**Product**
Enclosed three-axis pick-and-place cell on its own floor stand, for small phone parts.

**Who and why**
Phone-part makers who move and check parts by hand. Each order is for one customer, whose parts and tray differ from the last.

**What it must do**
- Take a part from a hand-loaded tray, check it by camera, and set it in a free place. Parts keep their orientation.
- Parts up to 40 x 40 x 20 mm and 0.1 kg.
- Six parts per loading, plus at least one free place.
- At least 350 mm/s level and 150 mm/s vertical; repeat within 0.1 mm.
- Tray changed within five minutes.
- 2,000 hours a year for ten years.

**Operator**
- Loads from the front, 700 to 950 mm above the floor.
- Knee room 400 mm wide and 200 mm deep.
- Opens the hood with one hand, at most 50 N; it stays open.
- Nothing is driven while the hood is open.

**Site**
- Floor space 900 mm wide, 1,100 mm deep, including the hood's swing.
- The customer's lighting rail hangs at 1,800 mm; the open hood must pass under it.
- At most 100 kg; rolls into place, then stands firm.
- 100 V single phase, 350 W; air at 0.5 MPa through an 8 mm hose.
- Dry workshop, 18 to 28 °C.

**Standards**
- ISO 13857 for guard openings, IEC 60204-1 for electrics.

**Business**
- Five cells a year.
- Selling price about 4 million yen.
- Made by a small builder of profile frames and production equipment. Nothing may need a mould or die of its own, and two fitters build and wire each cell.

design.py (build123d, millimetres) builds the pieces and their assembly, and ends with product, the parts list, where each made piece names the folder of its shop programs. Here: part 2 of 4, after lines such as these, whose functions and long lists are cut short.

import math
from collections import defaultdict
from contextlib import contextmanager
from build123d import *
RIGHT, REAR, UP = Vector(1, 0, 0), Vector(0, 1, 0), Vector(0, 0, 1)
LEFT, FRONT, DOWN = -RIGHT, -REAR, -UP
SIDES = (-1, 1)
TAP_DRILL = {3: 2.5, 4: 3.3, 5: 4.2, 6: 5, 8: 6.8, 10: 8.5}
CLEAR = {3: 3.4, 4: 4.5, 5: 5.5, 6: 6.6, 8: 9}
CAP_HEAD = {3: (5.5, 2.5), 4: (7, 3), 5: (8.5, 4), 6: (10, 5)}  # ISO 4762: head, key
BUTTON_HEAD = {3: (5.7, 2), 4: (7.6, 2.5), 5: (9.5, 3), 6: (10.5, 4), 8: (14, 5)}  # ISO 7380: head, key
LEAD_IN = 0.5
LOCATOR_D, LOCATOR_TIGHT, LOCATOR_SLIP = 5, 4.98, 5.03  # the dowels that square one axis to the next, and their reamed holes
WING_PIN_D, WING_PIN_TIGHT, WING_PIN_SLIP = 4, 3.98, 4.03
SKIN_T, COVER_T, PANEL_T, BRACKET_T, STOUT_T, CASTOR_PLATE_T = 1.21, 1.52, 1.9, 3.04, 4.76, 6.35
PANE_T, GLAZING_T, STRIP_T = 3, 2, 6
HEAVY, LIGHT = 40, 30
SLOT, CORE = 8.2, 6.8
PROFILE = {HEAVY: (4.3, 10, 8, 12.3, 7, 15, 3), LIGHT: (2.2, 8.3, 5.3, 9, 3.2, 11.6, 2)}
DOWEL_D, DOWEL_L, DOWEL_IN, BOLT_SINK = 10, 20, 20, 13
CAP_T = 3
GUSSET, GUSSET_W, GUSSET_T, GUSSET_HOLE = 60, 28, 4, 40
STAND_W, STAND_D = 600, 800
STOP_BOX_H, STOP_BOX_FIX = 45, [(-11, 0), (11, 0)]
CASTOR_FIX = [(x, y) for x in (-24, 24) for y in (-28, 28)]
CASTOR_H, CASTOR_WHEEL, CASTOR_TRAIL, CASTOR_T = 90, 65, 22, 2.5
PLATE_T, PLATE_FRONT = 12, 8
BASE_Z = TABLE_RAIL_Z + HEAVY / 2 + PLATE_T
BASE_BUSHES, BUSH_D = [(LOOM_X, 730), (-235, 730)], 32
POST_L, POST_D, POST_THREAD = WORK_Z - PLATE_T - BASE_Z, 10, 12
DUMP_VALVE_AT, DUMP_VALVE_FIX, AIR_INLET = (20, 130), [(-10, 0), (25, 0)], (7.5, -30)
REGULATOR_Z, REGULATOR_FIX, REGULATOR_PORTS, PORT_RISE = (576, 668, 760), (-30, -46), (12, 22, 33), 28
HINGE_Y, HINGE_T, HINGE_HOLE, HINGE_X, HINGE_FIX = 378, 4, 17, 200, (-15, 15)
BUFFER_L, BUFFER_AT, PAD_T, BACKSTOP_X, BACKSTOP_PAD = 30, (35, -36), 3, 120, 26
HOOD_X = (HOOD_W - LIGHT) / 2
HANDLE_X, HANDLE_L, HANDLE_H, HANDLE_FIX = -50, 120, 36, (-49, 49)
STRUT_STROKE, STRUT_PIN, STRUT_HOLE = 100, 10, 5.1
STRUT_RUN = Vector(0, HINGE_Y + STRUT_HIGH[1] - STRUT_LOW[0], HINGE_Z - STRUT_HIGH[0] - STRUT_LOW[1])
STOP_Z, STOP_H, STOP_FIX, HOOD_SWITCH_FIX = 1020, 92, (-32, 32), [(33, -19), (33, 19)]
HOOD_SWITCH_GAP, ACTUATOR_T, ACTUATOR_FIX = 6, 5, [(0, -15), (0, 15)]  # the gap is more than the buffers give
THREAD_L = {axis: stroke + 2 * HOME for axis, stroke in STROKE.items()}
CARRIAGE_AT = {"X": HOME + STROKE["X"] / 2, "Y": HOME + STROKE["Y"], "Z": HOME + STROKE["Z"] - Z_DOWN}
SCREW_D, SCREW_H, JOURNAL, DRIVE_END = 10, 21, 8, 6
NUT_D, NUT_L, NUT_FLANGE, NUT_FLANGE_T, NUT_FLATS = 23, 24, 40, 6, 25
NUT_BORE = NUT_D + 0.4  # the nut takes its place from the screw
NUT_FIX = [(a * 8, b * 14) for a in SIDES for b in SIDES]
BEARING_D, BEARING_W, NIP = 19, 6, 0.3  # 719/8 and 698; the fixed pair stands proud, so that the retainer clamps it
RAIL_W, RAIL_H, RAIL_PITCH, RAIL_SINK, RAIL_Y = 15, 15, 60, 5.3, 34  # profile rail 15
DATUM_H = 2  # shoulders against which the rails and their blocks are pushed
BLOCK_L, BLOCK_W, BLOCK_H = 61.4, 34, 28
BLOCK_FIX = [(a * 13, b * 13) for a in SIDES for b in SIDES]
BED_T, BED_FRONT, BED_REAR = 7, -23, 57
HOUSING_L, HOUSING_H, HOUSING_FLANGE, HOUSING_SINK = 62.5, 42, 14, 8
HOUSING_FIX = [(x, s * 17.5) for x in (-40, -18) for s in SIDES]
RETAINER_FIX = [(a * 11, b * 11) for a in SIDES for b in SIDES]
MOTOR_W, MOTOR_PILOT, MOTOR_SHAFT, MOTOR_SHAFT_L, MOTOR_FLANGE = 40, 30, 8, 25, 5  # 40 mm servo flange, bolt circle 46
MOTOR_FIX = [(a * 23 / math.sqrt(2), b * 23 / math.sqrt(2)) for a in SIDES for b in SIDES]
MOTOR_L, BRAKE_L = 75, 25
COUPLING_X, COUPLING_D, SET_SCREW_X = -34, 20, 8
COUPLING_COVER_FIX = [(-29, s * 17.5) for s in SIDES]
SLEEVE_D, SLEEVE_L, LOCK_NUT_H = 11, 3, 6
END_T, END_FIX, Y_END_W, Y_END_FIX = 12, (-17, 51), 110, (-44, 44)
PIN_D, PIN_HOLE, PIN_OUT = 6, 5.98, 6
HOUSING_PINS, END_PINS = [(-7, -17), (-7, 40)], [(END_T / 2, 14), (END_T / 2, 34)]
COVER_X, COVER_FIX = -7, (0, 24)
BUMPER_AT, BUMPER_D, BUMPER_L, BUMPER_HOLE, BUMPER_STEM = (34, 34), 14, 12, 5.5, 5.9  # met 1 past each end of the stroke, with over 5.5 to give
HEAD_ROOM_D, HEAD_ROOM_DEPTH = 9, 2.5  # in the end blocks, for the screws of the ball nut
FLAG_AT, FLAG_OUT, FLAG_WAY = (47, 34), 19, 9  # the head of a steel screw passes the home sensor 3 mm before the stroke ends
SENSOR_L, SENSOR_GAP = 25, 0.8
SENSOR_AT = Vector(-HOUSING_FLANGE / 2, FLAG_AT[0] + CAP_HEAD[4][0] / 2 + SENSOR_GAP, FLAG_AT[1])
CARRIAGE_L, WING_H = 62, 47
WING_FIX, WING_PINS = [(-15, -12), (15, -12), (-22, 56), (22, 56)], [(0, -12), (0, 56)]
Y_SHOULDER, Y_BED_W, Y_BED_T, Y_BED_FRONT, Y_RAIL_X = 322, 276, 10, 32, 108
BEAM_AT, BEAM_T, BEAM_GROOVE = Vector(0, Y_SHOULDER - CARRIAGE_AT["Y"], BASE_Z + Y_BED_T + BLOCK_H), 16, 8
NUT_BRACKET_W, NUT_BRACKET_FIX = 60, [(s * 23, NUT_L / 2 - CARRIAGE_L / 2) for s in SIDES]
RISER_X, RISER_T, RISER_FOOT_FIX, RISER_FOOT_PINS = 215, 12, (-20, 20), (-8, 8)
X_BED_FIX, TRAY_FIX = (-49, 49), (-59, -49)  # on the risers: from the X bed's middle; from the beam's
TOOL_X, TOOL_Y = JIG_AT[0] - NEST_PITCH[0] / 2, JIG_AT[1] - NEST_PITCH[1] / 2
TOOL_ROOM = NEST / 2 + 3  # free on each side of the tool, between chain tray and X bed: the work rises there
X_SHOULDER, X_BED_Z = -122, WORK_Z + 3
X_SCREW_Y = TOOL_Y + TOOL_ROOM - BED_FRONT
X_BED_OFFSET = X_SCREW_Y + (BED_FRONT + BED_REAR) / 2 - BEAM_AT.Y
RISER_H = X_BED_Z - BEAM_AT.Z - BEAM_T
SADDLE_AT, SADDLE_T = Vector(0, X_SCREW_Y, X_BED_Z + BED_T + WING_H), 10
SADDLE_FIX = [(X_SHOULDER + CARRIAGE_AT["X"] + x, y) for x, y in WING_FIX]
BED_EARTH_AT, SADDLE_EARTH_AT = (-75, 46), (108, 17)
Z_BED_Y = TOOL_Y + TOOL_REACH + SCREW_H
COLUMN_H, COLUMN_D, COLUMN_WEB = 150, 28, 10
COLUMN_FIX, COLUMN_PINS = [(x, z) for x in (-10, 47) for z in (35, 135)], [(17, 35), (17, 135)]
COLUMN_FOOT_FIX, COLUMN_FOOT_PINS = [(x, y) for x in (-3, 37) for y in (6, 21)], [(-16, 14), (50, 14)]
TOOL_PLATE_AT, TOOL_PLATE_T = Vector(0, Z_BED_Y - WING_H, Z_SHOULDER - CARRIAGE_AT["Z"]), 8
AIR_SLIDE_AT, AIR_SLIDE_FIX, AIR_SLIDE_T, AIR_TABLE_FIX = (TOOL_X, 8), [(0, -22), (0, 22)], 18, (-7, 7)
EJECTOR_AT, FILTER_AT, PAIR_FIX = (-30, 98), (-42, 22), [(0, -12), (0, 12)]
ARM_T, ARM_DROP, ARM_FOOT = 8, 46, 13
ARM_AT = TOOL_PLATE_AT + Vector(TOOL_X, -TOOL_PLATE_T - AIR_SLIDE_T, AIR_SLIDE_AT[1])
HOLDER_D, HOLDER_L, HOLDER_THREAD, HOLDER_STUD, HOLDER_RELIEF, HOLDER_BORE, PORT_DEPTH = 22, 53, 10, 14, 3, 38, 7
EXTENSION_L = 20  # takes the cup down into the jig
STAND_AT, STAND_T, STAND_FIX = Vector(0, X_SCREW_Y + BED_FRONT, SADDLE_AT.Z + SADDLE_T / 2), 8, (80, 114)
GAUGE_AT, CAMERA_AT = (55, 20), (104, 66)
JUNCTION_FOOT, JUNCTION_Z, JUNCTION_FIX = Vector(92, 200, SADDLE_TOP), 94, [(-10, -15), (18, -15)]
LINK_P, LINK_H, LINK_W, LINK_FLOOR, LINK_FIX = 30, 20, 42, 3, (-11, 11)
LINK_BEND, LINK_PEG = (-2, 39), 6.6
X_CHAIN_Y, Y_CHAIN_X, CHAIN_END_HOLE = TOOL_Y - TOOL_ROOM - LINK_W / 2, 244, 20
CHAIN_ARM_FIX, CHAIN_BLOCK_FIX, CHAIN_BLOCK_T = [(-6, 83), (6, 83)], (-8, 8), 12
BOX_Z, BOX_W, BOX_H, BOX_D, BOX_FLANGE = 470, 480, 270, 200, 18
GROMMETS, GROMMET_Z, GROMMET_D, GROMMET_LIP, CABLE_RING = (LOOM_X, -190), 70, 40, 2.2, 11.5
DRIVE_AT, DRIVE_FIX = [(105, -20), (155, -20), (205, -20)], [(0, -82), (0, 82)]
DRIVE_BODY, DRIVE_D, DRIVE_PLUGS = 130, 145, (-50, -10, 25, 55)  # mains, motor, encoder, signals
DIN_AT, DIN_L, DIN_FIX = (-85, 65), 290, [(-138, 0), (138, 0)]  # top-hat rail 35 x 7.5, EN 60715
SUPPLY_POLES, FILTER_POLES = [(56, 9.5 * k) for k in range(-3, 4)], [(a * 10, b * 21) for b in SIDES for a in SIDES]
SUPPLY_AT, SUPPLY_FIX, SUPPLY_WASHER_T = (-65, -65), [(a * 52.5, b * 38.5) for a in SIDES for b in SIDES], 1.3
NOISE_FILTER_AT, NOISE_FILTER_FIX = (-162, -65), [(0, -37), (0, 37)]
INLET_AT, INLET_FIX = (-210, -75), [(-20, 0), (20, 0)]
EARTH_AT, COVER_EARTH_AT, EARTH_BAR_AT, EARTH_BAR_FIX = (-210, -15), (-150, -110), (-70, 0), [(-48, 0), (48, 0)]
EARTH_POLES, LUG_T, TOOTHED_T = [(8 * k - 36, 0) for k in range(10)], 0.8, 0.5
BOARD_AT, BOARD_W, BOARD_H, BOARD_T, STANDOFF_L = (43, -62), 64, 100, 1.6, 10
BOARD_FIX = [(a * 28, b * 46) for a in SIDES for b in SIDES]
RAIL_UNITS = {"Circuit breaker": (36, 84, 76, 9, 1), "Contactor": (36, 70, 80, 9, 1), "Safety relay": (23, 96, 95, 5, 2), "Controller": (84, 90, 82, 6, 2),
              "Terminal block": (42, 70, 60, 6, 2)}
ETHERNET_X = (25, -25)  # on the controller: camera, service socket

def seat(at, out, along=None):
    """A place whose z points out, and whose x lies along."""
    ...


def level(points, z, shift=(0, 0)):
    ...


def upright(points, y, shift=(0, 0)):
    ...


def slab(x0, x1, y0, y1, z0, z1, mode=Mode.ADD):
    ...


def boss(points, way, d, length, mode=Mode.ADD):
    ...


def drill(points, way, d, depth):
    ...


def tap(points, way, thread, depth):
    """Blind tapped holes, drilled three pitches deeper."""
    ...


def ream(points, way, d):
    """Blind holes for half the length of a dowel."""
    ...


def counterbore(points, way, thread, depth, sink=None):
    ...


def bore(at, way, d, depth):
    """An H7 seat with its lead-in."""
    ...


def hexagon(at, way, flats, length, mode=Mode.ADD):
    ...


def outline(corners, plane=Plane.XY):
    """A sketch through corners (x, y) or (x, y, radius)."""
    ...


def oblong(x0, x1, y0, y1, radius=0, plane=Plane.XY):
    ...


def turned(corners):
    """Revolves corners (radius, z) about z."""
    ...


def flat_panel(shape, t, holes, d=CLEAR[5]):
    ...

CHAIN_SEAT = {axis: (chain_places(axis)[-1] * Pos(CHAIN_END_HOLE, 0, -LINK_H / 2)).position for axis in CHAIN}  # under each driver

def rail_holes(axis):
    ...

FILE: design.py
def make_motor_housing():
    with BuildPart() as housing:
        extrude(outline([(0, BED_FRONT), (0, BED_REAR), (-HOUSING_FLANGE, BED_REAR), (-HOUSING_FLANGE, -BED_FRONT, 9), (-HOUSING_L, -BED_FRONT),
                (-HOUSING_L, BED_FRONT)]), HOUSING_H)
        extrude(oblong(-HOUSING_L + 8, -2 * BEARING_W - 2, -12, 12, 5, Plane.XY.offset(HOUSING_H)), -HOUSING_H + 8, mode=Mode.SUBTRACT)  # room for lock nut and coupling
        bore((0, 0, SCREW_H), LEFT, BEARING_D, 2 * BEARING_W - NIP)
        drill([(0, 0, SCREW_H)], LEFT, 16.5, 20)
        bore((-HOUSING_L, 0, SCREW_H), RIGHT, MOTOR_PILOT, 3)
        drill([(-HOUSING_L, 0, SCREW_H)], RIGHT, 22, 14)
        counterbore(level(HOUSING_FIX, HOUSING_H), DOWN, 4, HOUSING_H, HOUSING_SINK)
        tap([(0, y, SCREW_H + z) for y, z in RETAINER_FIX], LEFT, 3, 8)
        tap([(-HOUSING_L, y, SCREW_H + z) for y, z in MOTOR_FIX], RIGHT, 4, 9)
        tap(level([(COVER_X, y) for y in COVER_FIX] + COUPLING_COVER_FIX, HOUSING_H), DOWN, 3, 7)
        drill(level(HOUSING_PINS, 0), UP, PIN_D + 0.1, PIN_OUT + 1)
        drill([(0, *BUMPER_AT)], LEFT, BUMPER_HOLE, HOUSING_FLANGE)
        drill([(0, *FLAG_AT)], LEFT, FLAG_WAY, HOUSING_FLANGE)
        drill([(SENSOR_AT.X, BED_REAR, SENSOR_AT.Z)], FRONT, 5, BED_REAR - FLAG_AT[0])  # M5 x 0.5
    return housing.part


def make_end_block():
    with BuildPart() as block:
        slab(0, END_T, BED_FRONT, BED_REAR, 0, HOUSING_H)
        bore((0, 0, SCREW_H), RIGHT, BEARING_D, END_T)
        counterbore([(END_T / 2, y, HOUSING_H) for y in END_FIX], DOWN, 4, HOUSING_H, HOUSING_SINK)
        tap([(END_T / 2, y, HOUSING_H) for y in COVER_FIX], DOWN, 3, 7)
        drill([(0, y, SCREW_H + z) for y, z in NUT_FIX], RIGHT, HEAD_ROOM_D, HEAD_ROOM_DEPTH)
        drill(level(END_PINS, 0), UP, PIN_D + 0.1, PIN_OUT + 1)
        drill([(0, *BUMPER_AT)], RIGHT, BUMPER_HOLE, END_T)
    return block.part


def make_y_end_block():
    with BuildPart() as block:
        slab(0, END_T, -Y_END_W / 2, Y_END_W / 2, 0, HOUSING_H)
        for s in SIDES:  # buttresses
            slab(END_T, END_T + 6, s * 33, s * Y_END_W / 2, 0, HOUSING_H)
        bore((0, 0, SCREW_H), RIGHT, BEARING_D, END_T)
        counterbore([(END_T / 2, y, HOUSING_H) for y in Y_END_FIX], DOWN, 4, HOUSING_H, HOUSING_SINK)
        drill([(0, y, SCREW_H + z) for z, y in NUT_FIX], RIGHT, HEAD_ROOM_D, HEAD_ROOM_DEPTH)
        drill(level(END_PINS, 0), UP, PIN_D + 0.1, PIN_OUT + 1)
        drill([(0, *BUMPER_AT)], RIGHT, BUMPER_HOLE, END_T)
    return block.part


def make_carriage():
    half, bridge, shoulder = CARRIAGE_L / 2, HOUSING_H - 2, RAIL_Y - BLOCK_W / 2
    with BuildPart() as carriage:
        section = [(-16, 2), (shoulder, 2), (shoulder, BLOCK_H), (60, BLOCK_H), (60, WING_H), (52, WING_H), (52, bridge), (-8, bridge), (-8, WING_H), (-16, WING_H)]
        extrude(outline(section, Plane.YZ), half, both=True)
        bore((half, 0, SCREW_H), LEFT, NUT_BORE, NUT_L + 1)
        drill([(half, 0, SCREW_H)], LEFT, SCREW_D + 2, CARRIAGE_L)
        tap([(half, y, SCREW_H + z) for y, z in NUT_FIX], LEFT, 4, 8)
        counterbore(level(BLOCK_FIX, bridge, (0, RAIL_Y)), DOWN, 4, bridge - BLOCK_H, 4.3)
        tap(level(WING_FIX, WING_H), DOWN, 4, 10)
        ream(level(WING_PINS, WING_H), DOWN, WING_PIN_TIGHT)
        tap([(-half, *FLAG_AT)], RIGHT, 4, 9.5)
    return carriage.part


def make_y_nut_bracket():
    """Its origin is on the screw, at the nut's flange."""
    top = BLOCK_H + BEAM_GROOVE - SCREW_H
    with BuildPart() as bracket:
        slab(-NUT_BRACKET_W / 2, NUT_BRACKET_W / 2, 0, NUT_L, -top, top)
        bore((0, 0, 0), REAR, NUT_BORE, NUT_L)
        tap([(x, 0, z) for z, x in NUT_FIX], REAR, 4, 8)
        tap([(x, NUT_L / 2, top) for x, _ in NUT_BRACKET_FIX], DOWN, 5, 11)
    return bracket.part


def make_y_beam():
    half = RISER_X + 8
    with BuildPart() as beam:
        slab(-half, half, -CARRIAGE_L / 2, CARRIAGE_L / 2, 0, BEAM_T)
        slab(-NUT_BRACKET_W / 2 - 0.2, NUT_BRACKET_W / 2 + 0.2, -CARRIAGE_L, CARRIAGE_L, 0, BEAM_GROOVE, Mode.SUBTRACT)
        drill(level(NUT_BRACKET_FIX, BEAM_T), DOWN, CLEAR[5], BEAM_T)
        for s in SIDES:
            counterbore(level(BLOCK_FIX, BEAM_T, (s * Y_RAIL_X, 0)), DOWN, 4, BEAM_T, 4.3)
            counterbore([(s * RISER_X, y, 0) for y in RISER_FOOT_FIX], UP, 5, BEAM_T, 9)
            drill([(s * RISER_X, y, 0) for y in RISER_FOOT_PINS], UP, LOCATOR_TIGHT, BEAM_T)
            lip = Y_RAIL_X + BLOCK_W / 2 + 0.2 * (s > 0)  # the left block is the datum; the right one finds its own place
            slab(s * lip, s * (lip + 30), -CARRIAGE_L / 2, CARRIAGE_L / 2, -DATUM_H, 0)
        tap([(FLAG_AT[0], CARRIAGE_L / 2, FLAG_AT[1] - BLOCK_H)], FRONT, 4, 9.5)
    return beam.part


def chain_block_holes(x):
    return [Vector(x, CHAIN_SEAT["Y"].Y + y, CHAIN_SEAT["Y"].Z - CHAIN_BLOCK_T / 2) for y in CHAIN_BLOCK_FIX]


def make_riser():
    foot, nose, tail = CARRIAGE_L / 2, TRAY_FIX[0] - 5, X_BED_OFFSET + X_BED_FIX[1] + 8
    with BuildPart() as riser:
        extrude(outline([(-foot, 0), (foot, 0), (tail, RISER_H - 22), (tail, RISER_H), (nose, RISER_H), (nose, RISER_H - 22)], Plane.YZ), RISER_T / 2, both=True)
        tap([(0, y, 0) for y in RISER_FOOT_FIX], UP, 5, 11)
        tap([(0, X_BED_OFFSET + y, RISER_H) for y in X_BED_FIX], DOWN, 5, 11)
        tap([(0, y, RISER_H) for y in TRAY_FIX], DOWN, 4, 9)
        ream([(0, y, 0) for y in RISER_FOOT_PINS], UP, LOCATOR_SLIP)
        ream([(0, X_BED_OFFSET, RISER_H)], DOWN, LOCATOR_TIGHT)
        counterbore([at - BEAM_AT - UP * BEAM_T for at in chain_block_holes(-RISER_T / 2)], RIGHT, 4, RISER_T)
    return riser.part


def make_chain_block():
    """Stands out from the right riser; the Y chain's driver sits on its origin."""
    root = RISER_X + RISER_T / 2 - Y_CHAIN_X
    with BuildPart() as block:
        slab(root, 18, -14, 14, -CHAIN_BLOCK_T, 0)
        drill([(x, 0, 0) for x in LINK_FIX], DOWN, 3, CHAIN_BLOCK_T)  # M3
        tap([(root, y, -CHAIN_BLOCK_T / 2) for y in CHAIN_BLOCK_FIX], RIGHT, 4, 10)
    return block.part


def make_saddle():
    back = Z_BED_Y + BED_T - X_SCREW_Y
    with BuildPart() as saddle:
        extrude(outline([(-36, BED_FRONT), (124, BED_FRONT), (124, 76, 5), (80, back + COLUMN_D, 5), (-36, back + COLUMN_D, 5)]), SADDLE_T)
        counterbore(level(SADDLE_FIX, SADDLE_T), DOWN, 4, SADDLE_T)
        counterbore(level(COLUMN_FOOT_FIX, 0, (0, back)), UP, 5, SADDLE_T)
        drill(level(COLUMN_FOOT_PINS, 0, (0, back)), UP, LOCATOR_TIGHT, SADDLE_T)
        drill(level(WING_PINS, 0, (X_SHOULDER + CARRIAGE_AT["X"], 0)), UP, WING_PIN_SLIP, SADDLE_T)
        drill(level(CHAIN_ARM_FIX, 0, (CHAIN_SEAT["X"].X, X_CHAIN_Y - X_SCREW_Y)), UP, 4, SADDLE_T)  # M4
        drill(level(JUNCTION_FIX, 0, (JUNCTION_FOOT.X, JUNCTION_FOOT.Y - X_SCREW_Y)) + level([SADDLE_EARTH_AT], 0), UP, 4, SADDLE_T)  # M4
        tap([(x, BED_FRONT, SADDLE_T / 2) for x in STAND_FIX], REAR, 4, 10)
    return saddle.part


def make_z_column():
    with BuildPart() as column:
        slab(BED_FRONT, BED_REAR, 0, COLUMN_D, 0, COLUMN_H)
        extrude(oblong(BED_FRONT + 4, BED_REAR - 4, 20, COLUMN_H + 20, 8, Plane.XZ.offset(-COLUMN_D)), COLUMN_D - COLUMN_WEB, mode=Mode.SUBTRACT)
        drill(upright(COLUMN_FIX, 0), REAR, CLEAR[5], COLUMN_WEB)
        drill(upright(COLUMN_PINS, 0), REAR, LOCATOR_TIGHT, COLUMN_WEB)
        tap(level(COLUMN_FOOT_FIX, 0), UP, 5, 13)
        ream(level(COLUMN_FOOT_PINS, 0), UP, LOCATOR_SLIP)
    return column.part


def make_tool_plate():
    with BuildPart() as plate:
        extrude(outline([(-64, -34, 4), (62, -34, 4), (62, 36, 4), (-13, 36, 7), (-13, 118, 4), (-47, 118, 4), (-47, 75), (-64, 58)], Plane.XZ), TOOL_PLATE_T)
        fillet(plate.edges().filter_by(Axis.Y).sort_by_distance((-47, 0, 75))[0], 7)
        counterbore([(y, -TOOL_PLATE_T, x) for x, y in WING_FIX], REAR, 4, TOOL_PLATE_T)
        drill([(y, 0, x) for x, y in WING_PINS], FRONT, WING_PIN_SLIP, TOOL_PLATE_T)
        counterbore(upright(AIR_SLIDE_FIX, 0, AIR_SLIDE_AT), FRONT, 3, TOOL_PLATE_T)
        drill(upright(PAIR_FIX, 0, EJECTOR_AT) + upright(PAIR_FIX, 0, FILTER_AT), FRONT, 3, TOOL_PLATE_T)  # M3
    return plate.part


def make_tool_arm():
    reach = TOOL_Y - ARM_AT.Y
    with BuildPart() as arm:
        section = [(0, 10), (-ARM_T, 10), (-ARM_T, ARM_FOOT - ARM_DROP, 7), (reach - 12, ARM_FOOT - ARM_DROP), (reach - 12, -ARM_DROP), (0, -ARM_DROP)]
        extrude(outline(section, Plane.YZ), 13, both=True)
        counterbore([(x, -ARM_T, 0) for x in AIR_TABLE_FIX], REAR, 3, ARM_T)
        drill([(0, reach, -ARM_DROP)], UP, HOLDER_THREAD, ARM_FOOT)  # M10
    return arm.part


def make_camera_stand():
    left, right = TOOL_X + TOOL_ROOM, CAMERA_AT[0] + 18
    with BuildPart() as stand:
        extrude(outline([(left, -8, 3), (right, -8, 3), (right, 92, 3), (68, 92, 3), (68, 40, 7), (left, 40, 3)], Plane.XZ), STAND_T)
        counterbore([(x, -STAND_T, 0) for x in STAND_FIX], REAR, 4, STAND_T)
        counterbore(upright(PAIR_FIX, 0, CAMERA_AT), FRONT, 3, STAND_T)
        drill(upright([GAUGE_AT], 0), FRONT, 10, STAND_T)  # M10 x 1
    return stand.part


# Turned pieces

def make_table_post():
    r = POST_D / 2
    with BuildPart() as post:
        turned([(0, 0), (r - LEAD_IN, 0), (r, LEAD_IN), (r, POST_L - LEAD_IN), (r - LEAD_IN, POST_L), (0, POST_L)])
        tap([(0, 0, 0)], UP, 5, POST_THREAD)
        tap([(0, 0, POST_L)], DOWN, 5, POST_THREAD)
    return post.part


def make_bearing_sleeve():
    with BuildPart() as sleeve:
        boss([(0, 0, 0)], UP, SLEEVE_D, SLEEVE_L)
        drill([(0, 0, 0)], UP, JOURNAL + 0.1, SLEEVE_L)
    return sleeve.part


def make_tool_holder():
    r, stud = HOLDER_D / 2, HOLDER_THREAD / 2
    with BuildPart() as holder:
        turned([(0, -HOLDER_L), (r - 1, -HOLDER_L), (r, 1 - HOLDER_L), (r, 0), (stud - 1, 0), (stud - 1, HOLDER_RELIEF), (stud, HOLDER_RELIEF),
                (stud, HOLDER_STUD - LEAD_IN), (stud - LEAD_IN, HOLDER_STUD), (0, HOLDER_STUD)])
        drill([(0, 0, HOLDER_STUD)], DOWN, 6, PORT_DEPTH)  # M6 for the fitting
        drill([(0, 0, HOLDER_STUD)], DOWN, TAP_DRILL[6], HOLDER_BORE)
        drill([(0, 0, -HOLDER_L)], UP, 5, PORT_DEPTH)  # M5 for the cup
        drill([(0, 0, -HOLDER_L)], UP, TAP_DRILL[5], HOLDER_L)
    return holder.part


def make_interface_board():
    return flat_panel(oblong(-BOARD_W / 2, BOARD_W / 2, -BOARD_H / 2, BOARD_H / 2), BOARD_T, BOARD_FIX, 3.2)


# Bought fasteners

O = Vector()


def make_cap_screw(thread, length):
    head, key = CAP_HEAD[thread]
    r = thread / 2
    with BuildPart() as screw:
        turned([(0, -length), (0.8 * r, -length), (r, 0.2 * r - length), (r, 0), (head / 2, 0), (head / 2, thread), (0, thread)])
        hexagon((0, 0, thread), DOWN, key, 0.55 * thread, Mode.SUBTRACT)
    return screw.part


def make_button_screw(thread, length):
    head, key = BUTTON_HEAD[thread]
    r, high = thread / 2, 0.55 * thread
    with BuildPart() as screw:
        turned([(0, -length), (0.8 * r, -length), (r, 0.2 * r - length), (r, 0), (head / 2, 0), (head / 2, 0.15 * high), (0.45 * head, 0.4 * high),
                (0.65 * key, high), (0, high)])
        hexagon((0, 0, high), DOWN, key, 0.7 * high, Mode.SUBTRACT)
    return screw.part


def make_set_screw():
    with BuildPart() as screw:
        boss([O], DOWN, 3, 6)
        hexagon(O, DOWN, 1.5, 1.6, Mode.SUBTRACT)
    return screw.part


def make_nut(thread, flats, height):
    with BuildPart() as nut:
        hexagon(O, UP, flats, height)
        drill([O], UP, thread, height)
    return nut.part


def make_washer(inside, outside, t):
    with BuildPart() as washer:
        boss([O], UP, outside, t)
        Hole(inside / 2)
    return washer.part


def make_shoulder_screw():
    with BuildPart() as screw:
        turned([(0, -9.5), (2.5, -9.5), (2.5, 0), (3, 0), (3, STRUT_PIN), (5, STRUT_PIN), (5, STRUT_PIN + 4.5), (0, STRUT_PIN + 4.5)])
        hexagon((0, 0, STRUT_PIN + 4.5), DOWN, 3, 2.5, Mode.SUBTRACT)
    return screw.part


def make_slot_nut():
    """Hammer nut, turned and tight under the lips of a slot that runs along x."""
    with BuildPart() as nut:
        extrude(outline([(-8, 0), (-8, -2.4), (-6.2, -4.2), (6.2, -4.2), (8, -2.4), (8, 0)], Plane.YZ), 3.9, both=True)
        extrude(outline([(-3.9, -8, 3.5), (3.9, -8), (3.9, 8, 3.5), (-3.9, 8)]), -4.2, mode=Mode.INTERSECT)
        extrude(outline([(-3.9, -3.9, 3.5), (3.9, -3.9), (3.9, 3.9, 3.5), (-3.9, 3.9)]), 1.6)
        Hole(2.5)
    return nut.part


def make_cross_dowel():
    with BuildPart() as dowel:
        Cylinder(DOWEL_D / 2, DOWEL_L)
        drill([(-DOWEL_D, 0, 0)], RIGHT, 6, 2 * DOWEL_D)
        slab(-DOWEL_D, DOWEL_D, -0.75, 0.75, DOWEL_L / 2 - 1.5, DOWEL_L, Mode.SUBTRACT)
    return dowel.part


def make_dowel_pin(d):
    with BuildPart() as pin:
        boss([O], UP, d, 2 * d)
        chamfer(pin.edges().filter_by(GeomType.CIRCLE), LEAD_IN)
    return pin.part


def make_circlip():
    with BuildPart() as clip:
        boss([(0, -0.3, 0)], UP, 10.2, 0.8)
        boss([(s * 2, 4.9, 0) for s in SIDES], UP, 3, 0.8)
        drill([O], UP, 7.6, 0.8)
        drill([(s * 2, 5.1, 0) for s in SIDES], UP, 1.2, 0.8)
        slab(-0.6, 0.6, 0, 8, 0, 0.8, Mode.SUBTRACT)
    return clip.part


def make_standoff():
    with BuildPart() as standoff:
        hexagon(O, UP, 5.5, STANDOFF_L)
        boss([O], DOWN, 3, 6)
        drill([(0, 0, STANDOFF_L)], DOWN, 3, 6)
    return standoff.part


# Bought frame fittings

def make_end_cap(size):
    with BuildPart() as cap:
        extrude(oblong(-size / 2, size / 2, -size / 2, size / 2, PROFILE[size][6]), CAP_T)
        chamfer(cap.edges().group_by(Axis.Z)[-1], 0.8)
        boss([O], DOWN, CORE + 0.08, 8)  # its crush ribs are drawn as a plain peg
    return cap.part


def make_gusset():
    with BuildPart() as gusset:
        extrude(outline([(0, 0), (GUSSET, 0), (GUSSET, GUSSET_T + 1), (GUSSET_T + 1, GUSSET), (0, GUSSET)]), GUSSET_W / 2, both=True)
        slab(GUSSET_T, GUSSET, GUSSET_T, GUSSET, 4 - GUSSET_W / 2, GUSSET_W / 2 - 4, Mode.SUBTRACT)
        for s in SIDES:  # ribbed cheeks
            for reach in (14, 26, 38, 50):
                extrude(outline([(3, reach), (reach, 3), (reach + 7, 3), (3, reach + 7)], Plane.XY.offset(s * GUSSET_W / 2)), -s * 2, mode=Mode.SUBTRACT)
        drill([(GUSSET_HOLE, 0, 0)], REAR, CLEAR[5], GUSSET_T)
        drill([(0, GUSSET_HOLE, 0)], RIGHT, CLEAR[5], GUSSET_T)
    return gusset.part


def make_castor_top():
    with BuildPart() as top:
        extrude(oblong(-32, 32, -36, 36, 6), -CASTOR_T)
        drill(level(CASTOR_FIX, 0), DOWN, CLEAR[6], CASTOR_T)
        turned([(0, 3), (5, 3), (5, -1), (18, -CASTOR_T), (22, -6.9), (5, -6.9), (5, -14.1), (7.5, -14.1), (5, -16.5), (0, -16.5)])  # upper race and king pin
    return top.part


def make_castor_fork():
    axle = (-CASTOR_TRAIL, CASTOR_WHEEL / 2 - CASTOR_H)
    with BuildPart() as fork:
        extrude(outline([(23, -11.5), (-23, -11.5), (axle[0] - 11, axle[1] - 10, 8), (axle[0] + 7, axle[1] - 10, 8), (23, -20)], Plane.XZ), 17.5, both=True)
        slab(-50, 50, -15, 15, -14, -CASTOR_H, Mode.SUBTRACT)
        turned([(0, -7), (22, -7), (24, -11.5), (0, -11.5)])
        drill([O], DOWN, 10.2, 20)
        boss([(axle[0], -17.5, axle[1])], REAR, 8, 35)
        for s in SIDES:
            hexagon((axle[0], s * 17.5, axle[1]), REAR * s, 13, 5)
    return fork.part


def make_castor_wheel():
    half = [(4.1, 14.8, 0), (9, 14.8, 0), (9, 5, 0), (22, 5, 0), (23, 12.5, 0), (CASTOR_WHEEL / 2, 12.5, 4)]
    with BuildPart() as wheel:
        turned(half + [(r, -z, radius) for r, z, radius in half[::-1]])
    return wheel.part


def hinge_leaf(knuckles, gaps):
    with BuildPart() as leaf:
        extrude(outline([(-25, 0), (25, 0), (25, 30, 4), (-25, 30, 4)]), -HINGE_T)
        for x0, x1 in gaps:
            slab(x0, x1, -HINGE_T, HINGE_T + 0.5, -HINGE_T, HINGE_T, Mode.SUBTRACT)
        for x0, x1 in knuckles:
            boss([(x0, 0, 0)], RIGHT, 2 * HINGE_T - 0.2, x1 - x0)
        drill([(x, HINGE_HOLE, 0) for x in HINGE_FIX], DOWN, CLEAR[5], HINGE_T)
    return leaf.part


def make_fixed_hinge_leaf():
    with BuildPart() as leaf:
        add(hinge_leaf([(-25, -10.1), (10.1, 25)], [(-10.1, 10.1)]))
        boss([(-12, 0, 0)], RIGHT, 4, 24)
    return leaf.part


def make_hood_hinge_leaf():
    with BuildPart() as leaf:
        add(hinge_leaf([(-10, 10)], [(-25, -10), (10, 25)]))
        drill([(-12, 0, 0)], RIGHT, 4.1, 24)
    return leaf.part


def make_handle():
    half = HANDLE_L / 2
    with BuildPart() as handle:
        extrude(outline([(-half, 0), (-half, HANDLE_H, 20), (half, HANDLE_H, 20), (half, 0), (38, 0), (38, 25, 8), (-38, 25, 8), (-38, 0)], Plane.XZ), 20, both=True)
        extrude(outline([(-8, 0), (8, 0), (17, 20, 8), (17, HANDLE_H, 5), (1, HANDLE_H, 5), (-8, 14, 8)], Plane.YZ), half, both=True, mode=Mode.INTERSECT)
        extrude(oblong(-half, half, -8, 17, 7), HANDLE_H, mode=Mode.INTERSECT)
        counterbore([(x, 0, HANDLE_H) for x in HANDLE_FIX], DOWN, 5, HANDLE_H, HANDLE_H - 9.5)
    return handle.part


def strut_eye():
    """The eye of a gas spring that runs along z."""
    boss([(-4.5, 0, 0)], RIGHT, 14, 9)
    boss([(0, 0, 4)], UP, 8.8, 14)
    drill([(-5, 0, 0)], RIGHT, 6.1, 10)


STRUT_TUBE = (STRUT_RUN.length - STRUT_STROKE - 154, STRUT_RUN.length - STRUT_STROKE - 22)


def make_gas_spring_tube():
    top, end = STRUT_TUBE
    with BuildPart() as tube:
        turned([(0, top), (8, top, 2), (8, end, 1.5), (3.1, end), (3.1, end - 15), (6.1, end - 15), (6.1, top + 6), (0, top + 6)])
    return tube.part


def make_gas_spring_extension():
    with BuildPart() as extension:
        strut_eye()
        boss([(0, 0, 16)], UP, 10, STRUT_TUBE[0] - 30)
    return extension.part


def make_gas_spring_nut():
    with BuildPart() as nut:
        hexagon((0, 0, STRUT_TUBE[0]), DOWN, 14, 14)
    return nut.part


def make_gas_spring_rod():
    piston = STRUT_RUN.length - STRUT_TUBE[1] + 15
    with BuildPart() as rod:
        strut_eye()
        boss([(0, 0, 16)], UP, 6, piston - 16)
        boss([(0, 0, piston)], UP, 12, 8)
    return rod.part


def make_glazing_gasket():  # drawn as fitted, squeezed from 7.5 to 6.2
    with BuildPart() as gasket:
        lip, near, far = PROFILE[LIGHT][0], -SLOT / 2, SLOT / 2 - GLAZING_T
        section = outline([(far, -4, 1), (near - 1, -4, 1), (near - 1, 0), (near, 0), (near, lip), (near - 0.8, lip), (near + 1, lip + 2.3), (far, lip + 2.3)])
        extrude(section, HOOD_X - LIGHT / 2 - 1, both=True)
    return gasket.part


def make_hood_buffer():
    with BuildPart() as buffer:
        turned([(0, -10), (2, -10), (2, 0), (7.5, 0), (7.5, BUFFER_L, 1), (0, BUFFER_L)])
    return buffer.part


def make_hood_pad():
    with BuildPart() as pad:
        turned([(0, 0), (5, 0), (4.2, -PAD_T), (0, -PAD_T)])
    return pad.part


# Bought drive parts

def rail_section(play=0):
    half = [(RAIL_W / 2 + play, z) for z in (-play, 6.7)] + [(5.5 + play, 8.7), (5.5 + play, 10.2), (RAIL_W / 2 + play, 12), (RAIL_W / 2 + play, RAIL_H + play)]
    return outline(half + [(-y, z) for y, z in half[::-1]], Plane.YZ)


def make_guide_rail(axis):
    with BuildPart() as rail:
        extrude(rail_section(), THREAD_L[axis] - 1)
        slab(0, 1, -RAIL_W, RAIL_W, 0, RAIL_H, Mode.SUBTRACT)
        counterbore([(x, 0, RAIL_H) for x in rail_holes(axis)], DOWN, 4, RAIL_H, RAIL_SINK)
    return rail.part


def make_guide_block():
    with BuildPart() as block:
        slab(-19.7, 19.7, -BLOCK_W / 2, BLOCK_W / 2, 4.3, BLOCK_H)
        slab(-BLOCK_L / 2, BLOCK_L / 2, 0.5 - BLOCK_W / 2, BLOCK_W / 2 - 0.5, 4.3, BLOCK_H - 1.2)  # end caps and seals
        extrude(rail_section(0.15), BLOCK_L, both=True, mode=Mode.SUBTRACT)
        drill(level(BLOCK_FIX, BLOCK_H), DOWN, 4, 5)
    return block.part


def make_ball_screw(axis):
    end, r, j = THREAD_L[axis], SCREW_D / 2, JOURNAL / 2
    groove = end + BEARING_W
    with BuildPart() as screw:
        turned([(0, -31), (DRIVE_END / 2, -31), (DRIVE_END / 2, -21), (j, -21), (j, 0), (r, 0), (r, end), (j, end),
                (j, groove), (3.8, groove), (3.8, groove + 0.9), (j, groove + 0.9), (j, groove + 2.5), (j - LEAD_IN, groove + 3), (0, groove + 3)])
        slab(-j, j, DRIVE_END / 2 - 0.5, j, -31, -22, Mode.SUBTRACT)  # flat for the set screw
    return screw.part


def make_ball_nut():
    with BuildPart() as nut:
        boss([O], UP, NUT_FLANGE, NUT_FLANGE_T)
        slab(-NUT_FLATS / 2, NUT_FLATS / 2, -NUT_FLANGE, NUT_FLANGE, 0, NUT_FLANGE_T, Mode.INTERSECT)
        boss([O], DOWN, NUT_D - 0.02, NUT_L)
        drill(level(NUT_FIX, 0), UP, CLEAR[4], NUT_FLANGE_T)
        Hole(SCREW_D / 2 + 0.2)
    return nut.part


def make_bearing_ring(inside, outside):
    with BuildPart() as ring:
        boss([O], UP, outside, BEARING_W)
        drill([O], UP, inside, BEARING_W)
    return ring.part


def coupling_jaws(mode=Mode.ADD):
    for s in SIDES:
        slab(-2.5, 2.5, s * 5, s * 9.5, -3, 3, mode)


def make_coupling_hub(shaft):
    with BuildPart() as hub:
        boss([(0, 0, 3)], UP, COUPLING_D, 9)
        with Locations(Rot(0, 0, 45)):
            coupling_jaws()
        Hole(shaft / 2 + 0.01)
        drill([(0, 0, SET_SCREW_X)], REAR, 3, COUPLING_D)
    return hub.part


def make_coupling_spider():
    with BuildPart() as spider:
        Cylinder(COUPLING_D / 2 - 0.6, 6)
        with Locations(Rot(0, 0, 45), Rot(0, 0, -45)):
            coupling_jaws(Mode.SUBTRACT)
    return spider.part


def make_servo_motor(length):
    """The flange face lies on z = 0 and the shaft points up; the two plugs stand toward +x."""
    half = MOTOR_W / 2
    with BuildPart() as motor:
        extrude(oblong(-half, half, -half, half, 2), -length)
        for x, y in MOTOR_FIX:  # flutes for the screws
            slab(x * 0.76, 2 * x, y * 0.76, 2 * y, -MOTOR_FLANGE, -length, Mode.SUBTRACT)
        for z in (-MOTOR_FLANGE - 5, 22 - MOTOR_L, 22 - length):  # seams of stator, brake and encoder
            slab(-half, half, -half, half, z, z - 0.8, Mode.SUBTRACT)
            boss([(0, 0, z)], DOWN, 34, 0.8)
        drill(level(MOTOR_FIX, 0), DOWN, CLEAR[4], MOTOR_FLANGE)
        boss([O], UP, MOTOR_PILOT - 0.02, 2.5)
        drill([(0, 0, 2.5)], DOWN, MOTOR_SHAFT + 0.1, 50)
        for z in (-30, 11 - length):  # power and encoder plugs
            slab(half, half + 8, -7, 7, z - 8, z + 8)
    return motor.part


def make_servo_shaft():
    with BuildPart() as shaft:
        boss([O], DOWN, MOTOR_SHAFT, 47.4)
        boss([O], UP, MOTOR_SHAFT, MOTOR_SHAFT_L)
        slab(-4, 4, MOTOR_SHAFT / 2 - 0.5, 5, 10, MOTOR_SHAFT_L, Mode.SUBTRACT)
    return shaft.part


def make_bumper():
    with BuildPart() as bumper:
        turned([(0, -6), (BUMPER_STEM / 2, -6), (BUMPER_STEM / 2, 0), (BUMPER_D / 2, 0), (BUMPER_D / 2 - 1, BUMPER_L, 1), (0, BUMPER_L)])
    return bumper.part


def make_home_sensor():
    with BuildPart() as sensor:
        boss([O], UP, 5, SENSOR_L)
    return sensor.part

def chain_link(eyes=True, pins=True, floor=0):
    """Eyes on the origin, pins one pitch along x; an end link has a floor on the side given."""
    out, r, middle = LINK_W / 2, LINK_H / 2, LINK_P / 2
    with BuildPart() as link:
        slab(middle - 4, middle + 4, -out, out, -r, r)
        slab(0, LINK_P, 4.2 - out, out - 4.2, 2 - r, r - 2, Mode.SUBTRACT)
        for s in SIDES:
            if eyes:
                boss([(0, s * out, 0)], FRONT * s, LINK_H, 2)
                slab(0, middle, s * out, s * (out - 2), -r, r)
                drill([(0, s * out, 0)], FRONT * s, 6.2, 2)
                with BuildSketch(Plane.XZ.offset(-s * out)) as window:  # its ends limit the bend
                    SlotArc(Edge.make_circle(LINK_PEG, start_angle=LINK_BEND[0] + 1, end_angle=LINK_BEND[1] - 1), 3.2)
                extrude(window.sketch, s * 2, mode=Mode.SUBTRACT)
            slab(middle, LINK_P if pins else LINK_P - 4, s * (out - 2.2), s * (out - 4.2), -r, r)
            if pins:
                boss([(LINK_P, s * (out - 4.2), 0)], REAR * s, LINK_H, 2)
                boss([(LINK_P, s * (out - 4.2), 0)], REAR * s, 6, 3.6)
            if not eyes:  # stop peg; on the links it is left out
                boss([(LINK_P + LINK_PEG, s * (out - 4.2), 0)], REAR * s, 3, 3.6)
        if floor:
            slab(0, LINK_P, 4.2 - out, out - 4.2, -r, r, Mode.SUBTRACT)
            slab(middle - 4, CHAIN_END_HOLE + 6, 3 - out, out - 3, floor * r, floor * (r - LINK_FLOOR))
            slab(middle - 4, middle + 1, 3 - out, out - 3, -floor * r, -floor * 5.5)  # cable clamp
            drill([(CHAIN_END_HOLE, y, -r) for y in LINK_FIX], UP, CLEAR[3], LINK_H)
    return link.part


# Bought air and head units; each seats on z = 0

def make_air_slide_body():
    with BuildPart() as body:
        slab(-13, 13, -32, 32, 0, 12)
        slab(-4, 4, -32, 32, 12, 15)  # ball guide
        boss([(x, 32, 6) for x in (-7, 7)], REAR, 8, 14)  # throttled push-in elbows
        boss([(x, 40, 6) for x in (-7, 7)], UP, 7.5, 16)
        drill(level(AIR_SLIDE_FIX, 0), UP, 3, 6)
    return body.part


def make_air_slide_table():
    with BuildPart() as table:
        slab(-13, 13, -38, 30, 12.2, AIR_SLIDE_T)
        slab(-4.1, 4.1, -32, 30, 12, 15.1, Mode.SUBTRACT)
        slab(-13, 13, -38, -32, 1, 13)
        drill([(x, 0, AIR_SLIDE_T) for x in AIR_TABLE_FIX], DOWN, 3, 5)
    return table.part


def make_push_in_fitting():
    with BuildPart() as fitting:
        hexagon(O, UP, 10, 4)
        turned([(0, -5), (3, -5), (3, 0), (4.9, 0), (4.9, 14.5), (3, 14.5), (3, 15.6), (4, 15.6), (4, 16.7), (0, 16.7)])
        Hole(1.5)
        drill([(0, 0, 16.7)], DOWN, 4.2, 15)
    return fitting.part


def make_cup_extension():
    with BuildPart() as extension:
        hexagon(O, UP, 8, EXTENSION_L)
        boss([UP * EXTENSION_L], UP, 5, 4.5)
        Hole(1.25)
        drill([O], UP, 5, PORT_DEPTH)
    return extension.part


def make_vacuum_ejector():
    with BuildPart() as ejector:
        extrude(oblong(-16, 16, -19, 19, 2), 24)
        slab(-11, 11, -6, 6, 23, 24, Mode.SUBTRACT)  # display of its vacuum switch
        counterbore(level(PAIR_FIX, 24), DOWN, 3, 24, 21)
        boss([(-8, 19, 12), (6, 19, 12)], REAR, 9, 16)
        boss([(-8, -19, 12)], FRONT, 9, 8)
    return ejector.part


def make_vacuum_filter():
    with BuildPart() as unit:
        extrude(oblong(-20, 20, -32, 32, 3), 3)
        for s in SIDES:
            slab(-20, 20, s * 22, s * 32, 0, 20)
            boss([(s * 12, -22, 11)], REAR, 15, 44)
            boss([(s * 4, s * 32, 12)], REAR * s, 9, 7)
        drill(level(PAIR_FIX, 0), UP, CLEAR[3], 3)
    return unit.part


def make_head_valves():
    with BuildPart() as valves:
        slab(-14, 14, -30, 40, 0, 3)
        for s in SIDES:
            slab(s * 4, s * 14, -30, 14, 3, 21)
            slab(s * 4.5, s * 13.5, 14, 40, 3, 18)  # solenoids
            boss([(s * 9, y, 21) for y in (-22, -8, 6)], UP, 8, 7)
        boss([(9, -30, 14)], FRONT, 8, 7)  # gauge port
        drill(level(PAIR_FIX, 0), UP, CLEAR[3], 3)
    return valves.part


def make_air_gauge():
    with BuildPart() as gauge:
        turned([(0, -STAND_T - 4), (5, -STAND_T - 4), (5, 0), (16, 0), (16, 14), (17, 14), (17, 20, 1), (14.5, 20), (14.5, 18), (0, 18)])
        slab(-0.5, 0.5, -3, 12, 18, 18.6)
    return gauge.part


def make_camera():
    with BuildPart() as camera:
        extrude(oblong(-17, 17, -26, 26, 2), 30)
        boss([(0, -26, 15)], FRONT, 22, 34)  # lens
        boss([(0, -32, 15)], FRONT, 26, 8)
        boss([(0, -50, 15)], FRONT, 29, 10)  # ring light
        drill([(0, -60, 15)], REAR, 16, 2)
        boss([(0, 26, 15)], REAR, 14, 8)  # M12 Ethernet socket
        drill(level(PAIR_FIX, 0), UP, 3, 5)
    return camera.part


def make_junction_box():
    with BuildPart() as box:
        extrude(oblong(-27, 27, -36, 32, 3), 26)
        extrude(oblong(-25, 25, -34, 30, 3), 32)
        boss([(27, 0, 15)], RIGHT, 16, 12)  # gland
        boss([(x, 32, z) for x in (-17, 0, 17) for z in (7, 19)], REAR, 10, 7)  # M8 sockets
        drill(level(PAIR_FIX, 0), UP, 3, 8)
    return box.part


def make_regulator_body():
    with BuildPart() as body:
        extrude(oblong(-10, 10, -53, 15, 2), 3)
        boss([(0, 0, 3)], UP, 38, 42)
        boss([(0, 0, 22)], RIGHT, 26, 48)  # locking knob
        drill([(0, y, 0) for y in REGULATOR_FIX], UP, CLEAR[5], 3)
    return body.part


def make_regulator_gauge():
    with BuildPart() as gauge:
        turned([(0, 45), (21, 45), (21, 54, 2.5), (17.5, 54), (17.5, 52), (0, 52)])
        slab(-0.5, 0.5, -3, 15, 52, 52.6)
    return gauge.part


def make_regulator_fitting():
    with BuildPart() as fitting:
        extrude(oblong(-6, 6, 19, PORT_RISE + 6, 3, Plane.XY.offset(6)), 33)
        boss([(0, PORT_RISE, z) for z in REGULATOR_PORTS], RIGHT, 9.5, 20)  # a port without a tube has a plug, which is left out
    return fitting.part


def make_dump_valve():
    with BuildPart() as valve:
        slab(-15, 30, -15, 15, 0, 3)
        slab(-4, 19, -50, 25, 0, 30)
        boss([(-4, 15, 18)], LEFT, 14, 14)
        boss(level([AIR_INLET], 0), DOWN, 14, 18)  # push-in inlet, 8 mm tube
        drill(level([AIR_INLET], -18), UP, 8, 16)
        drill(level(DUMP_VALVE_FIX, 0), UP, CLEAR[3], 3)
    return valve.part


def make_air_plug():
    """Quick-coupling plug, ISO 6150 B, with a nut that clamps the hose."""
    with BuildPart() as plug:
        hexagon(O, DOWN, 14, 20)
        turned([(0, -20), (5.5, -20), (5.5, -29), (4, -31), (4, -34), (5.5, -35), (5.5, -37), (4, -38), (4, -44), (0, -44)])
        drill([O], DOWN, 5, 44)
        drill([O], DOWN, 8, 14)
    return plug.part


# Bought electrics; each seats on z = 0

def make_servo_drive():
    with BuildPart() as drive:
        slab(-20, 20, -88, 88, 0, 3)
        slab(-20, 20, -75, 75, 0, DRIVE_BODY - 3)
        for z in range(12, DRIVE_BODY - 10, 10):  # heat sink
            slab(10, 20, -75, 75, z, z + 6, Mode.SUBTRACT)
        drill(level(DRIVE_FIX, 0), UP, CLEAR[4], 3)
    return drive.part


def make_servo_drive_terminals():
    with BuildPart() as front:
        slab(-20, 20, -75, 75, DRIVE_BODY - 3, DRIVE_BODY)
        for y in DRIVE_PLUGS:
            slab(-14, 0, y - 11, y + 11, DRIVE_BODY, DRIVE_D)
    return front.part


def make_power_supply():
    with BuildPart() as supply:
        slab(-64.5, 64.5, -48.5, 48.5, 0, 30)
        slab(47.5, 64.5, -47, 48.5, 6, 30, Mode.SUBTRACT)
        for x in range(-54, 40, 10):
            slab(x, x + 4, -38, 38, 29, 30, Mode.SUBTRACT)
        drill(level(SUPPLY_FIX, 0), UP, 3, 5)
    return supply.part


def make_power_supply_terminals():
    with BuildPart() as strip:
        slab(50, 62, -35, 35, 6, 16)
        boss(level(SUPPLY_POLES, 16), UP, 6, 3)
    return strip.part


def make_noise_filter_terminals():
    with BuildPart() as lid:
        extrude(oblong(-18, 18, -27, 27, 2, Plane.XY.offset(30)), 4)
        boss(level(FILTER_POLES, 34), UP, 7, 4)
    return lid.part


def make_noise_filter():
    with BuildPart() as unit:
        extrude(oblong(-10, 10, -43, 43, 4), 3)
        extrude(oblong(-22, 22, -29, 29, 3), 30)
        drill(level(NOISE_FILTER_FIX, 0), UP, CLEAR[4], 3)
    return unit.part


def make_mains_inlet():
    with BuildPart() as inlet:
        extrude(oblong(-15.5, 15.5, -25.75, 25.75, 3), 3)
        extrude(oblong(-25, 25, -6, 6, 5), 3)
        extrude(oblong(-13.7, 13.7, -23.7, 23.7, 1), -26)
        slab(-11, 11, -21, -4, -14, 3, Mode.SUBTRACT)
        for x in (-7, 0, 7):
            slab(x - 1, x + 1, -14.5, -10.5, -34, 0)  # pin and tab
        slab(-9, 9, 9, 21, 3, 7)  # rocker
        drill(level(INLET_FIX, 0), UP, CLEAR[3], 3)
    return inlet.part


def make_din_rail():
    half = [(13.5, 0), (13.5, 6.5), (17.5, 6.5), (17.5, 7.5), (12.5, 7.5), (12.5, 1)]
    with BuildPart() as rail:
        extrude(outline(half + [(-y, z) for y, z in half[::-1]], Plane.YZ), DIN_L / 2, both=True)
        drill(level(DIN_FIX, 0), UP, CLEAR[4], 1)
    return rail.part


def terminal_rows(width, height, depth, pitch, tiers):
    """The mouths of a rail unit's terminals at its upper and at its lower end, outer tier first."""
    count = width // pitch
    return [[(pitch * (k - (count - 1) / 2), end * (height / 2 - 6 - 7 * tier), depth - 16) for tier in range(tiers) for k in range(count)] for end in (1, -1)]


def make_rail_unit(width, height, depth, pitch, tiers):
    """A unit with a sprung foot for the top-hat rail and terminals at each end."""
    with BuildPart() as unit:
        slab(-width / 2, width / 2, -height / 2, height / 2, 4, depth - 16)
        slab(-width / 2, width / 2, -height / 4, height / 4, 4, depth)
        slab(-width, width, -16.8, 16.8, 0, 7.5, Mode.SUBTRACT)
        slab(-width, width, -17.5, 17.5, 6.5, 7.5, Mode.SUBTRACT)
        for row in terminal_rows(width, height, depth, pitch, tiers):
            drill(row, DOWN, 0.7 * pitch, 4)
    return unit.part


def make_controller():
    depth = RAIL_UNITS["Controller"][2]
    with BuildPart() as controller:
        add(make_rail_unit(*RAIL_UNITS["Controller"]))
        for x in ETHERNET_X:  # RJ45 sockets
            slab(x - 5.95, x + 5.95, -4, 4, depth - 12, depth, Mode.SUBTRACT)
    return controller.part


def make_earth_lug():
    with BuildPart() as lug:
        boss([O], UP, 8.5, LUG_T)
        slab(0, 9, -2, 2, 0, LUG_T)
        boss([(8, 0, 2.6)], RIGHT, 5, 10)
        drill([O], UP, 4.3, LUG_T)
    return lug.part


def make_earth_bar():
    with BuildPart() as bar:
        slab(-54, 54, -4.5, 4.5, 0, 8)
        drill(level(EARTH_BAR_FIX, 0), UP, CLEAR[4], 8)
        drill(level(EARTH_POLES, 8), DOWN, 3.5, 5)  # their clamping screws are left out
    return bar.part


def ring_places(cables):
    """The first cable of a bundle has the middle, and the others stand round it."""
    return {name: Vector(CABLE_RING * bool(n), 0).rotate(Axis.Z, 360 * n / (len(cables) - 1)) for n, name in enumerate(cables)}


def make_grommet(cables):
    """Its neck is squeezed in the hole, and its membrane closes round each cable."""
    r, under = GROMMET_D / 2 + 0.04, -COVER_T - GROMMET_LIP
    with BuildPart() as grommet:
        turned([(0, GROMMET_LIP), (r + 4, GROMMET_LIP, 1), (r + 4, 0), (r, 0), (r, -COVER_T), (r + 4, -COVER_T), (r + 4, under, 1), (r - 4, under), (r - 4, 0), (0, 0)])
        for name, at in ring_places(cables).items():
            drill([at], UP, cables[name], GROMMET_LIP)
    return grommet.part


def make_cable_bush():
    r = BUSH_D / 2
    with BuildPart() as bush:
        turned([(r - 1.5, 2, 1), (r + 3, 2), (r + 3, 0), (r - 0.1, 0), (r - 0.1, -PLATE_T), (r + 0.6, -PLATE_T), (r - 0.7, -PLATE_T - 4), (r - 1.5, -PLATE_T - 4)])
        with Locations((0, 0, -PLATE_T - 1)):  # slits let the barb spring
            with PolarLocations(r, 8):
                Box(6, 1.5, 2 * PLATE_T, mode=Mode.SUBTRACT)
    return bush.part


def make_cable_tie_mount():
    with BuildPart() as mount:
        extrude(oblong(-17.5, 17.5, -10, 10, 2), 2)
        extrude(outline([(-17, 2), (17, 2), (17, 15.5, 3), (-17, 15.5, 3)], Plane.XZ), 2, both=True)
        extrude(outline([(-16, 2), (16, 2), (16, 14.5, 2), (-16, 14.5, 2)], Plane.XZ), 2, both=True, mode=Mode.SUBTRACT)
    return mount.part


def make_hood_switch():
    with BuildPart() as switch:
        extrude(oblong(-6, 6, -24, 24, 2), 3)
        extrude(oblong(-16, 8, -13, 13, 2), 18)
        boss([O], DOWN, 12, STOUT_T + BUFFER_L - HOOD_SWITCH_GAP - ACTUATOR_T)  # sensing head
        drill([(0, y, 0) for _, y in HOOD_SWITCH_FIX], UP, CLEAR[3], 3)
    return switch.part


def make_hood_actuator():
    return flat_panel(oblong(-14, 14, -22, 22, 3), ACTUATOR_T, ACTUATOR_FIX)


def make_button_head(d, height):
    with BuildPart() as head:
        turned([(0, -13), (11, -13), (11, 0), (14.5, 0), (14.5, height / 2), (d / 2, height / 2), (d / 2, height, 3), (0, height)])
    return head.part


def make_key_button():
    with BuildPart() as head:
        add(make_button_head(23, 13))
        extrude(oblong(-9, 9, 12, 32, 4, Plane.YZ), 1, both=True)
    return head.part


def make_service_socket():
    with BuildPart() as socket:
        add(make_button_head(25, 10))
        slab(-5.95, 5.95, -3.5, 3.5, -5, 10, Mode.SUBTRACT)  # RJ45, IEC 60603-7
        slab(-3.1, 3.1, 3.5, 6.2, -5, 10, Mode.SUBTRACT)
    return socket.part


def make_stop_box():
    with BuildPart() as box:
        extrude(oblong(-20, 20, -17, 17, 3), STOP_BOX_H)
        drill([(0, 0, STOP_BOX_H)], DOWN, 22, 15)
        drill(level(STOP_BOX_FIX, 0), UP, 4, 7)
        boss([O], DOWN, 8, 8)  # cord grip
    return box.part


def make_button_contacts():
    with BuildPart() as contacts:
        boss([(0, 0, -BRACKET_T)], DOWN, 29, 12)
        slab(-10, 10, -19, 19, -47, -14)
        drill([O], DOWN, 22, 14)
    return contacts.part


# Catalogue units

LEVELLING_FOOT_M = 10  # thread diameter, M
LEVELLING_FOOT_PITCH = 1.5  # thread pitch
LEVELLING_FOOT_STUD = 80  # length of thread above the hexagon
LEVELLING_FOOT_D = 50  # base diameter
LEVELLING_FOOT_H = 24  # height from the floor to the hexagon's top
LEVELLING_FOOT_RIM = 4.0  # height of the base's rim
LEVELLING_FOOT_AF = 13  # hexagon for the spanner, across flats
LEVELLING_FOOT_HEX = 6  # height of the hexagon
LEVELLING_FOOT_BALL = 14  # ball diameter
LEVELLING_FOOT_PAD = 0  # thickness of the rubber pad under the base, 0 for none


def make_levelling_foot_stud():
    ball = LEVELLING_FOOT_PAD + 3 + LEVELLING_FOOT_BALL / 2 - LEVELLING_FOOT_H
    with BuildPart() as stud:
        Cylinder(LEVELLING_FOOT_M / 2, LEVELLING_FOOT_STUD, align=(Align.CENTER, Align.CENTER, Align.MIN))
        chamfer(stud.edges().sort_by(Axis.Z)[-1], LEVELLING_FOOT_PITCH * 0.6)
        with BuildSketch():
            RegularPolygon(LEVELLING_FOOT_AF / 2, 6, major_radius=False)
        extrude(amount=-LEVELLING_FOOT_HEX)
        with Locations((0, 0, ball)):
            Sphere(LEVELLING_FOOT_BALL / 2)
            Cylinder(LEVELLING_FOOT_BALL * 0.29, -LEVELLING_FOOT_HEX - ball, align=(Align.CENTER, Align.CENTER, Align.MIN))
    return stud.part


def make_levelling_foot_base():
    floor = -LEVELLING_FOOT_H
    ball = floor + LEVELLING_FOOT_PAD + 3 + LEVELLING_FOOT_BALL / 2
    top = ball + LEVELLING_FOOT_BALL * 0.24  # the socket closes over the ball and holds it
    with BuildPart() as base:
        with BuildSketch(Plane.XZ):
            with BuildLine():
                Polyline((0, floor + LEVELLING_FOOT_PAD), (LEVELLING_FOOT_D / 2, floor + LEVELLING_FOOT_PAD), (LEVELLING_FOOT_D / 2, floor + LEVELLING_FOOT_PAD + LEVELLING_FOOT_RIM), (LEVELLING_FOOT_BALL * 0.85, top - LEVELLING_FOOT_BALL * 0.2), (LEVELLING_FOOT_BALL * 0.72, top), (0, top), close=True)
            make_face()
        revolve(axis=Axis.Z)
        fillet(base.edges().filter_by(GeomType.CIRCLE).group_by(SortBy.RADIUS)[-1].sort_by(Axis.Z)[-1], LEVELLING_FOOT_RIM * 0.4)
        if LEVELLING_FOOT_PAD:  # the rubber pad, set in a little from the rim
            with Locations((0, 0, floor)):
                Cylinder(LEVELLING_FOOT_D / 2 - 1, LEVELLING_FOOT_PAD, align=(Align.CENTER, Align.CENTER, Align.MIN))
        with Locations((0, 0, ball)):
            Sphere(LEVELLING_FOOT_BALL / 2 + 0.1, mode=Mode.SUBTRACT)
    return base.part


VACUUM_BELLOWS_CUP_D = 15  # lip diameter, free
VACUUM_BELLOWS_CUP_H = 15  # height of the rubber
VACUUM_BELLOWS_CUP_NECK = 4  # height of the neck
VACUUM_BELLOWS_CUP_WALL = 1.2  # wall thickness at the neck
VACUUM_BELLOWS_CUP_POST = 4.5  # diameter of the spigot that holds the cup
VACUUM_BELLOWS_CUP_FOLDS = 1  # full folds above the lip: 1 is sold as 1.5 folds, 2 as 2.5
VACUUM_BELLOWS_CUP_FOLD = 13.8  # diameter of the folds
VACUUM_BELLOWS_CUP_DT = 5  # thread diameter, major
VACUUM_BELLOWS_CUP_PITCH = 0.8  # thread pitch
VACUUM_BELLOWS_CUP_LT = 4.5  # thread length
VACUUM_BELLOWS_CUP_HEX = 8  # width across flats
VACUUM_BELLOWS_CUP_HEX_H = 3  # height of the hexagon
VACUUM_BELLOWS_CUP_BORE = 2.2  # suction bore


def make_vacuum_bellows_cup_fitting():
    up, down = (Align.CENTER, Align.CENTER, Align.MIN), (Align.CENTER, Align.CENTER, Align.MAX)
    with BuildPart() as fitting:
        with BuildSketch():
            RegularPolygon(VACUUM_BELLOWS_CUP_HEX / 2, 6, major_radius=False)
        extrude(amount=-VACUUM_BELLOWS_CUP_HEX_H)
        Cylinder(VACUUM_BELLOWS_CUP_DT / 2, VACUUM_BELLOWS_CUP_LT, align=up)
        chamfer(fitting.faces().sort_by(Axis.Z)[-1].edges(), VACUUM_BELLOWS_CUP_PITCH * 0.6)
        Cylinder(VACUUM_BELLOWS_CUP_POST / 2, VACUUM_BELLOWS_CUP_HEX_H + VACUUM_BELLOWS_CUP_NECK, align=down)  # the spigot in the cup's neck
        Cylinder(VACUUM_BELLOWS_CUP_BORE / 2, 100, mode=Mode.SUBTRACT)
    return fitting.part


def make_vacuum_bellows_cup_cup():
    top, r = -VACUUM_BELLOWS_CUP_HEX_H, VACUUM_BELLOWS_CUP_POST / 2 + VACUUM_BELLOWS_CUP_WALL
    pitch = (VACUUM_BELLOWS_CUP_H - VACUUM_BELLOWS_CUP_NECK) / (VACUUM_BELLOWS_CUP_FOLDS + 0.6)
    outside = [(r, top), (r, top - VACUUM_BELLOWS_CUP_NECK)]
    for k in range(VACUUM_BELLOWS_CUP_FOLDS):  # out to the fold, in to the next waist
        z = top - VACUUM_BELLOWS_CUP_NECK - k * pitch
        outside += [(VACUUM_BELLOWS_CUP_FOLD / 2, z - 0.45 * pitch), (VACUUM_BELLOWS_CUP_FOLD / 2, z - 0.55 * pitch), (r + 0.12 * VACUUM_BELLOWS_CUP_D, z - pitch)]
    outside += [(VACUUM_BELLOWS_CUP_D / 2, top - VACUUM_BELLOWS_CUP_H)]
    with BuildPart() as cup:
        with BuildSketch(Plane.XZ):
            with BuildLine():
                Polyline(*outside, *[(x - VACUUM_BELLOWS_CUP_WALL, z) for x, z in reversed(outside)], close=True)
            make_face()
        revolve(axis=Axis.Z)
    return cup.part


# Where each copy goes, in the order of assembly

PLACES, BODIES, JOINS, JOINTS, LOOPS, COUPLES, DRIVES = defaultdict(list), defaultdict(list), [], [], [], [], []
SCREWS, BENCHES, FRAMES = {}, [[]], [(Location(), "frame")]
CONTROL_BOX, REAR_PANEL = seat((0, STAND_D, BOX_Z), FRONT, RIGHT), seat((0, STAND_D - LIGHT, BASE_Z), FRONT, RIGHT)
BUTTON_UNITS = [("Start button", "Start contacts"), ("Reset button", "Reset contacts"), ("Key button", "Key contacts"), ("Service socket", "Service coupler")]
SPEED = {"X": 400, "Y": 400, "Z": 200}
